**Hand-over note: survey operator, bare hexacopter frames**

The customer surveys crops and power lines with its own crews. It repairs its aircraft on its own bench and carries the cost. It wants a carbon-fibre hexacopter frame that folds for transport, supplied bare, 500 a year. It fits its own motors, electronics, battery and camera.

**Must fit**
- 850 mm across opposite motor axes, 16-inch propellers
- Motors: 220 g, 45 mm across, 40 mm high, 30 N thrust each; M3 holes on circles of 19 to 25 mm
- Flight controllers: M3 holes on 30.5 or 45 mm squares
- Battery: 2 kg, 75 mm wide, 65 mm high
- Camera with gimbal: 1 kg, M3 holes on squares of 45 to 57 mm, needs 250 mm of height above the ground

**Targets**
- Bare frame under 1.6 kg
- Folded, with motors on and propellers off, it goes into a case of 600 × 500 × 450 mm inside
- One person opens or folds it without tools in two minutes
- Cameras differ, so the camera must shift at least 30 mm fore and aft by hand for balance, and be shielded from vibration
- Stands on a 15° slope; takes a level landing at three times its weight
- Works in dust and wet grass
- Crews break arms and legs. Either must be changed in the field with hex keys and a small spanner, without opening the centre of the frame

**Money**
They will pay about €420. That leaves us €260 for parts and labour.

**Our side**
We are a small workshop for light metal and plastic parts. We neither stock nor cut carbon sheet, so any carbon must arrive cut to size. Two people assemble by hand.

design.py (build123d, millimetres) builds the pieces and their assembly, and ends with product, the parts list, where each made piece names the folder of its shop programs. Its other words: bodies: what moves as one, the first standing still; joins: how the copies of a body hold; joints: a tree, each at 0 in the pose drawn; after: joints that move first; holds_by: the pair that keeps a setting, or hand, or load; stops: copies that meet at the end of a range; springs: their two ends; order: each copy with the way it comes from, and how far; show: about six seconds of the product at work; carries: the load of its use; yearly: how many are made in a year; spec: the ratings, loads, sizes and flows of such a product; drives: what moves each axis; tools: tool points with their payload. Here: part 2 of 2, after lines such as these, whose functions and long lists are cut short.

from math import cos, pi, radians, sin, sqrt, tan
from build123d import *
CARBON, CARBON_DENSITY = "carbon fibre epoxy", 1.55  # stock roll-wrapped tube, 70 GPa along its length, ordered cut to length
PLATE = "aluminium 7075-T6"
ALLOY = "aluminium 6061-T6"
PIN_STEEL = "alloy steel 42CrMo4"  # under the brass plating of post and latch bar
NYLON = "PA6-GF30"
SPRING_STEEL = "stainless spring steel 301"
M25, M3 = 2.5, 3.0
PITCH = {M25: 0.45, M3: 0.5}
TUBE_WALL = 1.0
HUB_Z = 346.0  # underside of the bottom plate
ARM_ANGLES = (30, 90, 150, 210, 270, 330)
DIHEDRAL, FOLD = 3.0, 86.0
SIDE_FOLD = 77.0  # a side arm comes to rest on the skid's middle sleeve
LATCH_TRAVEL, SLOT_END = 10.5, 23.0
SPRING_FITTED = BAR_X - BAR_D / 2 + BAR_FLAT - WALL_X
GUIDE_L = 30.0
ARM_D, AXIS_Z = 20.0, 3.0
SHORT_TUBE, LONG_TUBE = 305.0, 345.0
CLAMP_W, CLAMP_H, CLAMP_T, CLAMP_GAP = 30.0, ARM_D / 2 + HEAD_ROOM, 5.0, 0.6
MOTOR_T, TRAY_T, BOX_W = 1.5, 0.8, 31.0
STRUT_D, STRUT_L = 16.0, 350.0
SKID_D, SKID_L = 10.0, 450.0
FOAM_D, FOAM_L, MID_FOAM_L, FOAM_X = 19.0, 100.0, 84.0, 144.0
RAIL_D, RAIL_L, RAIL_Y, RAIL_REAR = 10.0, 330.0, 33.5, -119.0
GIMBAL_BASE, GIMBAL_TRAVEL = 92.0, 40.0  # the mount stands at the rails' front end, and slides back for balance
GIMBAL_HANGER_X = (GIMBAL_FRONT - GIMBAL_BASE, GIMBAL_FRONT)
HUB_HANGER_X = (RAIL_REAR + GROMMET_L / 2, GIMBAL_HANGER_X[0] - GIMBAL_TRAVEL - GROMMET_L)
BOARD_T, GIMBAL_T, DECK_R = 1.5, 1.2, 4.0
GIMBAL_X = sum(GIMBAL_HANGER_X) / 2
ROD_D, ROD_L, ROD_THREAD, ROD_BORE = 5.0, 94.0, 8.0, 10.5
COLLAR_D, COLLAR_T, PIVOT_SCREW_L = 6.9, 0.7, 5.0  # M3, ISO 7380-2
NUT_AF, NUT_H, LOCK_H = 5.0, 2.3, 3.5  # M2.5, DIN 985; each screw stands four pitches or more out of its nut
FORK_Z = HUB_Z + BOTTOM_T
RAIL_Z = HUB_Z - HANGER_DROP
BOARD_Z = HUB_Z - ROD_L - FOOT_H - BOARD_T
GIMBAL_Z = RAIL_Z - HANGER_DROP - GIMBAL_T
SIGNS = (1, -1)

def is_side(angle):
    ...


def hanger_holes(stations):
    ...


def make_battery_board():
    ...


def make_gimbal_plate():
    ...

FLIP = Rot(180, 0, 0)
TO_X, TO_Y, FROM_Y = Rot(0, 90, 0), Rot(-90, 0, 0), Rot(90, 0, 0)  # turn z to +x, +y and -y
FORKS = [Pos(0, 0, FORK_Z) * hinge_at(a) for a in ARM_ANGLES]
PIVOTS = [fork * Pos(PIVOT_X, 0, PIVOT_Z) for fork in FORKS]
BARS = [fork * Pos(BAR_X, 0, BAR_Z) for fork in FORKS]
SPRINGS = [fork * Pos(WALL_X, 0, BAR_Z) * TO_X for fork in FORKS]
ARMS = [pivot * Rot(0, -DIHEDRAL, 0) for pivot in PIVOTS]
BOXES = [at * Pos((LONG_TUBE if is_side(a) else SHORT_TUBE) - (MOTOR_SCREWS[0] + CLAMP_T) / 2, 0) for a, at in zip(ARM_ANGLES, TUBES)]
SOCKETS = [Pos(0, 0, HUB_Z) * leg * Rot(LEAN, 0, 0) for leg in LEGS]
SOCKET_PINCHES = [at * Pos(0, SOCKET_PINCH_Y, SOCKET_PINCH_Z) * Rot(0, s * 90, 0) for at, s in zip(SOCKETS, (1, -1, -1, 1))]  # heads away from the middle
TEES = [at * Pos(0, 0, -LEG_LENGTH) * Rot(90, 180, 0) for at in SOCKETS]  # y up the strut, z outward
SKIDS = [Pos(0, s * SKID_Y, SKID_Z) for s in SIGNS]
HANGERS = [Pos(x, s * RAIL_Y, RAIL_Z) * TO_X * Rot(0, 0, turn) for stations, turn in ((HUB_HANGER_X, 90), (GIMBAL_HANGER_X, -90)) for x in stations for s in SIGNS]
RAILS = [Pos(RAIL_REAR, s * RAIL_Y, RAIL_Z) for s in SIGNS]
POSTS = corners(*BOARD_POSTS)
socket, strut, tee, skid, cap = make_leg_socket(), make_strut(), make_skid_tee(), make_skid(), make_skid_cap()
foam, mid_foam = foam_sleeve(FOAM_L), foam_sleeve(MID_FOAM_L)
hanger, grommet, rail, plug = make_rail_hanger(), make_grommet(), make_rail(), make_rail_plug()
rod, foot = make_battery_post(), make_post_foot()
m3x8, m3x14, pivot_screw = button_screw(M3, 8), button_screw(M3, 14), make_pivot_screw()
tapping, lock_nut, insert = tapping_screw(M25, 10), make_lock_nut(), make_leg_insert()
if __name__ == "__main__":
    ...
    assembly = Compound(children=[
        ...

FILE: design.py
        *[at * Pos(-MID_FOAM_L / 2, 0) * TO_X * mid_foam for at in SKIDS],  # Middle foam sleeve
        *[at * Rot(0, s * 90, 0) * Pos(0, 0, SKID_L / 2) * cap for at in SKIDS for s in SIGNS],  # Skid cap
        *[at * hanger for at in HANGERS],  # Rail hanger
        *[at * grommet for at in HANGERS],  # Grommet
        *[Pos(*p, FORK_Z) * tapping for p in hanger_holes(HUB_HANGER_X)],  # Hanger screw
        *[Pos(*p, GIMBAL_Z) * FLIP * tapping for p in hanger_holes(GIMBAL_HANGER_X)],  # Hanger screw
        *[at * rail for at in RAILS],  # Rail
        *[at * Pos(RAIL_L / 2, 0) * Rot(0, s * 90, 0) * Pos(0, 0, RAIL_L / 2) * plug for at in RAILS for s in SIGNS],  # Rail plug
        Pos(GIMBAL_X, 0, GIMBAL_Z) * make_gimbal_plate(),  # Gimbal plate-1
        *[Pos(*p, HUB_Z - ROD_L) * rod for p in POSTS],  # Battery post
        *[Pos(*p, BOARD_Z + BOARD_T) * foot for p in POSTS],  # Post foot
        *[Pos(*p, FORK_Z) * m3x8 for p in POSTS],  # Post screw
        *[Pos(*p, BOARD_Z) * FLIP * m3x14 for p in POSTS],  # Board screw
        Pos(0, 0, BOARD_Z) * make_battery_board(),  # Battery board-1
    ])


# ================================================================ the product
def made(name, material, finish, **more):
    return {name: {"folder": name.lower().replace(" ", "_"), "material": material, "finish": finish, **more}}


def bought(spec, finish, *names, **more):
    return {name: {"bought": spec, "finish": finish, **more} for name in names}


def carbon_tube(name, d, length):
    grams = round(pi * (d - TUBE_WALL) * TUBE_WALL * length * CARBON_DENSITY / 1000, 1)
    return bought(f"3K carbon fibre tube {d:g} x {d - 2 * TUBE_WALL:g} x {length:g}, roll-wrapped", WEAVE, name, material=CARBON, grams=grams)


def thread(d, male, end):
    return [{"male": male, "d": d, "pitch": PITCH[d], "from": [0, 0, 0], "to": [0, 0, end]}]


def copies(name, k, each=1):
    """The copies of a piece that belong to hinge, arm or leg k, counted from 0."""
    return [f"{name}-{k * each + i + 1}" for i in range(each)]


def one(name, k):
    return f"{name}-{k + 1}"


def spot(place, *at):
    return list((place * Pos(*at)).position)


def way(place, *direction):
    return list((Location((0, 0, 0), place.orientation) * Pos(*direction)).position)


def put(names, direction=None, travel=0, **more):
    step = {"put": [names] if isinstance(names, str) else names, **more}
    return {**step, "from": direction, "travel": travel} if direction else step


def arm_tube(k):
    side = is_side(ARM_ANGLES[k])
    return one("Long arm tube" if side else "Short arm tube", sum(is_side(a) == side for a in ARM_ANGLES[:k]))


def sleeve_steps(k):
    return [put(one("Arm sleeve", k)), *[put(bush, way(FORKS[k], 0, s, 0), 10) for bush, s in zip(copies("Pivot bush", k, 2), SIGNS)]]


def hinge_steps(k):
    out, back, left, right = (way(FORKS[k], *d) for d in ((1, 0, 0), (-1, 0, 0), (0, 1, 0), (0, -1, 0)))
    knobs, screws = copies("Latch knob", k, 2), copies("Knob screw", k, 2)
    return [put(one("Hinge fork", k)), put(f"@sleeve {k + 1}", out, 30),
            put(one("Pivot post", k), right, 35), put(one("Pivot screw", k), left, 15), put(one("Latch bar", k), left, 35),
            put(one("Latch spring", k), ABOVE, 20), put(one("Guide screw", k), back, 40),
            put(knobs[0], left, 10), put(screws[0], left, 20), put(knobs[1], right, 10), put(screws[1], right, 20)]


def arm_steps(k):
    up, down = way(ARMS[k], 0, 0, 1), way(ARMS[k], 0, 0, -1)
    clamps = copies("Tube clamp", k, 4)
    return [put(one("Motor tray", k)), put(clamps[:2], up, 20), put(arm_tube(k), up, 30), put(clamps[2:], up, 20),
            put(one("Motor plate", k), up, 10), put(copies("Box screw", k, 4), up, 40), put(copies("Box nut", k, 4), down, 10)]


def leg_steps(k):
    out, inward = way(TEES[2 * k], 0, 0, 1), way(TEES[2 * k], 0, 0, -1)
    ends = [step for i, end in enumerate((AHEAD, BEHIND)) for step in (
        put(one("Skid tee", 2 * k + i), end, SKID_L / 2), put(one("Foam sleeve", 2 * k + i), end, 150), put(one("Skid cap", 2 * k + i), end, 30))]
    return [put(one("Skid", k)), put(one("Middle foam sleeve", k), AHEAD, SKID_L), *ends, put(copies("Strut", k, 2), way(TEES[2 * k], 0, 1, 0), 30),
            put(copies("Ear nut", k, 4) + copies("Tee nut", k, 2), inward, 12), put(copies("Ear screw", k, 4) + copies("Tee screw", k, 2), out, 25)]


def hanger_steps(k):
    return [put(one("Rail hanger", k)), put(one("Grommet", k), AHEAD, 12)]


ABOVE, BELOW, AHEAD, BEHIND = [0, 0, 1], [0, 0, -1], [1, 0, 0], [-1, 0, 0]
SIX, FOUR, TWO = range(6), range(4), range(2)
WEAVE, GREY_ANODISED, BLACK_ANODISED = "#38393c plastic", "#38393c anodised", "#1d1d20 anodised"
BLACK_PLASTIC = "#232326 plastic"
LOCK_NUT = {"grams": 0.35, "threads": thread(M25, False, NUT_H)}
# Estimates: a 16 inch rotor at full power, its motor, a six-cell pack, a gimbal with its camera, and the aircraft at take-off
THRUST, MOTOR_KG, BATTERY_KG, CAMERA_KG, FLYING_KG = 30, 0.22, 2, 1, 5.7
PEAK_NEWTONS_A_KG = 6 * THRUST / FLYING_KG
FOLDS = [SIDE_FOLD if is_side(a) else FOLD for a in ARM_ANGLES]


def pose(latch=None, fold=None, arms=SIX):
    """Pulls the latches and folds the arms, each by that share of its travel."""
    moves = {f"latch {k + 1}": latch * LATCH_TRAVEL for k in arms if latch is not None}
    return {**moves, **{f"fold {k + 1}": fold * FOLDS[k] for k in arms if fold is not None}}


product = {
    "name": "ZD850 folding hexacopter frame",
    "yearly": 500,
    "pieces": {
        **made("Top plate", PLATE, GREY_ANODISED), **made("Bottom plate", PLATE, GREY_ANODISED),
        **made("Motor plate", PLATE, GREY_ANODISED), **made("Motor tray", PLATE, GREY_ANODISED),
        **made("Battery board", PLATE, GREY_ANODISED), **made("Gimbal plate", PLATE, GREY_ANODISED),
        **made("Hinge fork", ALLOY, BLACK_ANODISED), **made("Arm sleeve", ALLOY, BLACK_ANODISED),
        **made("Pivot post", PIN_STEEL, "brass"), **made("Latch bar", PIN_STEEL, "brass"),
        **made("Latch knob", ALLOY, "#c8202a anodised"), **made("Latch spring", SPRING_STEEL, "stainless steel"),
        **made("Tube clamp", NYLON, BLACK_PLASTIC), **made("Skid tee", NYLON, BLACK_PLASTIC),
        **made("Leg socket", NYLON, BLACK_PLASTIC), **made("Rail hanger", NYLON, BLACK_PLASTIC),
        **made("Battery post", ALLOY, BLACK_ANODISED), **made("Post foot", ALLOY, BLACK_ANODISED), **made("Rail plug", ALLOY, BLACK_ANODISED),
        **carbon_tube("Short arm tube", ARM_D, SHORT_TUBE), **carbon_tube("Long arm tube", ARM_D, LONG_TUBE),
        **carbon_tube("Strut", STRUT_D, STRUT_L), **carbon_tube("Skid", SKID_D, SKID_L), **carbon_tube("Rail", RAIL_D, RAIL_L),
        # Screws in metal threads are set with medium threadlocker, which isn't listed as a join
        **bought("ISO4762 M2.5x8", "stainless steel", "Top screw", "Bottom screw", "Sleeve screw"),
        **bought("ISO4762 M2.5x6", "stainless steel", "Leg screw"),
        **bought("ISO4762 M2.5x10", "stainless steel", "Knob screw"),
        **bought("ISO4762 M2.5x16", "stainless steel", "Socket screw", "Ear screw"),
        **bought("ISO4762 M2.5x14", "stainless steel", "Tee screw"),
        **bought("socket cap screw M2.5x30 with nylon locking patch, ISO 4762", "stainless steel", "Guide screw",
                 material="stainless steel 304", grams=1.4, threads=thread(M25, True, -GUIDE_L)),
        **bought("ISO4762 M2.5x35", "stainless steel", "Box screw"),  # cap heads, as button heads aren't sold so long
        **bought("flanged button head screw M3x5 with nylon locking patch, ISO 7380-2", "stainless steel", "Pivot screw",
                 material="stainless steel 304", grams=0.6, threads=thread(M3, True, -PIVOT_SCREW_L)),
        **bought("ISO7380 M3x8", "stainless steel", "Post screw"),
        **bought("ISO7380 M3x14", "stainless steel", "Board screw"),
        **bought("TAPPING 2.5x10", "stainless steel", "Hanger screw"),
        **bought("nylon-insert lock nut M2.5, DIN 985", "stainless steel", "Box nut", "Socket nut", "Tee nut", "Ear nut",
                 material="stainless steel 304", **LOCK_NUT),
        **bought("INSERT M2.5x4", "brass", "Leg insert"),
        **bought("flanged polymer bush 5 x 6 x 3.5, flange 9 x 0.5, fibre-filled, 80 MPa", BLACK_PLASTIC, "Pivot bush", material=NYLON, grams=0.07),
        **bought("grooved foam sleeve 19 x 100 for 10 mm tube", "black rubber", "Foam sleeve", material="foam", grams=2.5),
        **bought("grooved foam sleeve 19 x 84 for 10 mm tube", "black rubber", "Middle foam sleeve", material="foam", grams=2.1),
        **bought("rubber end cap for 10 mm tube", "black rubber", "Skid cap", material="rubber", grams=0.9),
        **bought("rubber grommet for 10 mm tube, 13 mm hole, 5 mm wall", "black rubber", "Grommet", material="rubber", grams=0.5),
    },
    "bodies": {
        "frame": ["Bottom plate-1"],
        **{f"arm {k + 1}": [one("Arm sleeve", k), arm_tube(k), one("Motor plate", k), one("Motor tray", k), *copies("Sleeve screw", k, 2),
                            *copies("Pivot bush", k, 2), *copies("Tube clamp", k, 4), *copies("Box screw", k, 4), *copies("Box nut", k, 4)] for k in SIX},
        **{f"latch {k + 1}": [one("Latch bar", k), one("Guide screw", k), *copies("Latch knob", k, 2), *copies("Knob screw", k, 2)] for k in SIX},
        "gimbal": ["Gimbal plate-1", *copies("Rail hanger", 1, 4), *copies("Grommet", 1, 4), *copies("Hanger screw", 1, 8)],
    },
    "joins": [
        *[[one("Arm sleeve", k), arm_tube(k), "clamp"] for k in SIX],
        *[[bush, one("Arm sleeve", k), "press"] for k in SIX for bush in copies("Pivot bush", k, 2)],
        *[[half, arm_tube(k), "clamp"] for k in SIX for half in copies("Tube clamp", k, 4)],
        *[[one("Leg socket", k), one("Strut", k), "clamp"] for k in FOUR],
        *[[insert, one("Leg socket", k), "press"] for k in FOUR for insert in copies("Leg insert", k, 4)],
        *[[one("Skid tee", k), held, "clamp"] for k in FOUR for held in (one("Strut", k), one("Skid", k // 2))],
        *[[soft, one("Skid", k), "press"] for k in TWO for soft in (*copies("Foam sleeve", k, 2), one("Middle foam sleeve", k), *copies("Skid cap", k, 2))],
        *[[one("Grommet", k), one("Rail", k % 2), "press"] for k in FOUR],
        *[[plug, one("Rail", k), "glue"] for k in TWO for plug in copies("Rail plug", k, 2)],
    ],
    "joints": [
        *[{"name": f"latch {k + 1}", "type": "slide", "on": "frame", "moves": f"latch {k + 1}", "at": spot(BARS[k], 0, 0, 0),
           "axis": way(FORKS[k], -1, 0, 0), "range": [0, LATCH_TRAVEL]} for k in SIX],
        *[{"name": f"fold {k + 1}", "type": "hinge", "on": "frame", "moves": f"arm {k + 1}", "at": spot(PIVOTS[k], 0, 0, 0),
           "axis": way(FORKS[k], 0, 1, 0), "range": [0, FOLDS[k]], "after": {f"latch {k + 1}": LATCH_TRAVEL},
           "holds_by": [one("Latch bar", k), one("Arm sleeve", k)]} for k in SIX],
        {"name": "balance", "type": "slide", "on": "frame", "moves": "gimbal", "at": [GIMBAL_X, 0, RAIL_Z], "axis": BEHIND,
         "range": [0, GIMBAL_TRAVEL], "holds_by": ["Grommet-5", "Rail-1"]},
    ],
    "stops": [
        {"joint": "balance", "at": 0, "between": ["Grommet-7", "Rail plug-1"]},
        {"joint": "balance", "at": GIMBAL_TRAVEL, "between": ["Grommet-5", "Grommet-3"]},
        *[{"joint": f"latch {k + 1}", "at": 0, "between": [one("Guide screw", k), one("Hinge fork", k)]} for k in SIX],
        *[{"joint": f"latch {k + 1}", "at": LATCH_TRAVEL, "between": [one("Latch bar", k), one("Hinge fork", k)]} for k in SIX],
        *[{"joint": f"fold {k + 1}", "at": 0, "between": [one("Arm sleeve", k), one("Hinge fork", k)]} for k in SIX],
        *[{"joint": f"fold {k + 1}", "at": FOLDS[k], "between": [one("Motor plate", k), one("Middle foam sleeve", k // 3)] if is_side(ARM_ANGLES[k])
           else [one("Arm sleeve", k), one("Hinge fork", k)]} for k in SIX],
    ],
    "springs": [{"copy": one("Latch spring", k), "from": ["frame", spot(SPRINGS[k], 0, 0, 0)],
                 "to": [f"latch {k + 1}", spot(SPRINGS[k], 0, 0, SPRING_FITTED)]} for k in SIX],
    # The frame is sold bare: it has no supply, drives or cables. The buyer's motor leads run inside each tube,
    # through the sleeve's lead way, between post and latch bar, and under the fork's back wall into the hub.
    "order": [
        *[{"group": f"sleeve {k + 1}", "steps": sleeve_steps(k)} for k in SIX],
        *[{"group": f"socket {k + 1}", "steps": [put(one("Leg socket", k)), put(copies("Leg insert", k, 4), ABOVE, 10)]} for k in FOUR],
        *[{"group": f"hinge {k + 1}", "steps": hinge_steps(k)} for k in SIX],
        *[{"group": f"hanger {k + 1}", "steps": hanger_steps(k)} for k in range(8)],
        *[{"group": f"motor arm {k + 1}", "steps": arm_steps(k)} for k in SIX],
        *[{"group": f"leg {k + 1}", "steps": leg_steps(k)} for k in TWO],
        {"group": "gimbal mount", "steps": [put("Gimbal plate-1"), *[put(f"@hanger {k + 5}", ABOVE, 10) for k in FOUR], put(copies("Hanger screw", 1, 8), BELOW, 15)]},
        put("Bottom plate-1"),
        *[put(f"@hinge {k + 1}", ABOVE, 20) for k in SIX],
        put(copies("Bottom screw", 0, 24), BELOW, 15),
        *[put(f"@socket {k + 1}", BELOW, 20) for k in FOUR], put(copies("Leg screw", 0, 16), ABOVE, 15),
        *[put(f"@hanger {k + 1}", BELOW, 10) for k in FOUR], put(copies("Hanger screw", 0, 8), ABOVE, 15),
        *[put(f"@leg {k + 1}", way(SOCKETS[2 * k], 0, 0, -1), 40) for k in TWO],
        *[step for k in FOUR for step in (
            put(one("Socket screw", k), way(SOCKET_PINCHES[k], 0, 0, 1), 20), put(one("Socket nut", k), way(SOCKET_PINCHES[k], 0, 0, -1), 10))],
        put(copies("Battery post", 0, 4), BELOW, 20), put(copies("Post screw", 0, 4), ABOVE, 15),
        put(copies("Rail", 0, 2), BEHIND, RAIL_L + 10), put("@gimbal mount", AHEAD, 110),
        put(["Rail plug-1", "Rail plug-3"], AHEAD, 15), put(["Rail plug-2", "Rail plug-4"], BEHIND, 15),
        put(copies("Post foot", 0, 4), BELOW, 10), put("Battery board-1", BELOW, 10), put(copies("Board screw", 0, 4), BELOW, 20),
        put("Top plate-1", ABOVE, 20), put(copies("Top screw", 0, 24), ABOVE, 15),
        # Each tube goes in to its socket's floor. The frame is laid on a flat table, on the outer screw heads of its
        # motor plates, which levels all six about their tubes; then the sleeves are pinched.
        *[step for k in SIX for step in (
            put(f"@motor arm {k + 1}", way(ARMS[k], 1, 0, 0), 40), put(copies("Sleeve screw", k, 2), way(ARMS[k], 0, 1, 0), 15))],
    ],
    "show": [
        {"move": {**pose(latch=1), "balance": GIMBAL_TRAVEL}, "seconds": 0.6},
        {"move": pose(fold=1, arms=(2, 3, 4)), "seconds": 1.4},
        {"move": pose(fold=1, arms=(5, 0, 1)), "seconds": 1.4},
        {"move": pose(latch=0), "seconds": 0.4},
        {"move": pose(latch=1), "seconds": 0.4},
        {"move": {**pose(fold=0), "balance": 0}, "seconds": 1.8},
        {"move": pose(latch=0), "seconds": 0.4},
    ],
    "drives": [],  # sold bare: hinges and latches are worked by hand, and the rotor drives are the buyer's
    # The pack is strapped where it balances the camera
    "tools": [{"on": "Battery board-1", "at": [-GIMBAL_X * CAMERA_KG / BATTERY_KG, 0, BOARD_Z + BOARD_T], "payload_kg": BATTERY_KG},
              {"on": "Gimbal plate-1", "at": [GIMBAL_X, 0, GIMBAL_Z], "payload_kg": CAMERA_KG}],
    # Battery, camera and motors at 3.2 g, which is full thrust or a firm landing. Thrust lifts a standing frame, so it is listed under spec.
    "carries": [{"on": ["Battery board-1"], "newtons": round(BATTERY_KG * PEAK_NEWTONS_A_KG)},
                {"on": ["Gimbal plate-1"], "newtons": round(CAMERA_KG * PEAK_NEWTONS_A_KG)},
                {"on": copies("Motor plate", 0, 6), "newtons": round(6 * MOTOR_KG * PEAK_NEWTONS_A_KG)}],
    "spec": {
        "grams": 1400,
        "loads": [{"on": one("Motor plate", k), "newtons": THRUST, "way": way(BOXES[k], 0, 0, 1), "at": spot(BOXES[k], 0, 0, CLAMP_H + MOTOR_T)} for k in SIX],
    },
}
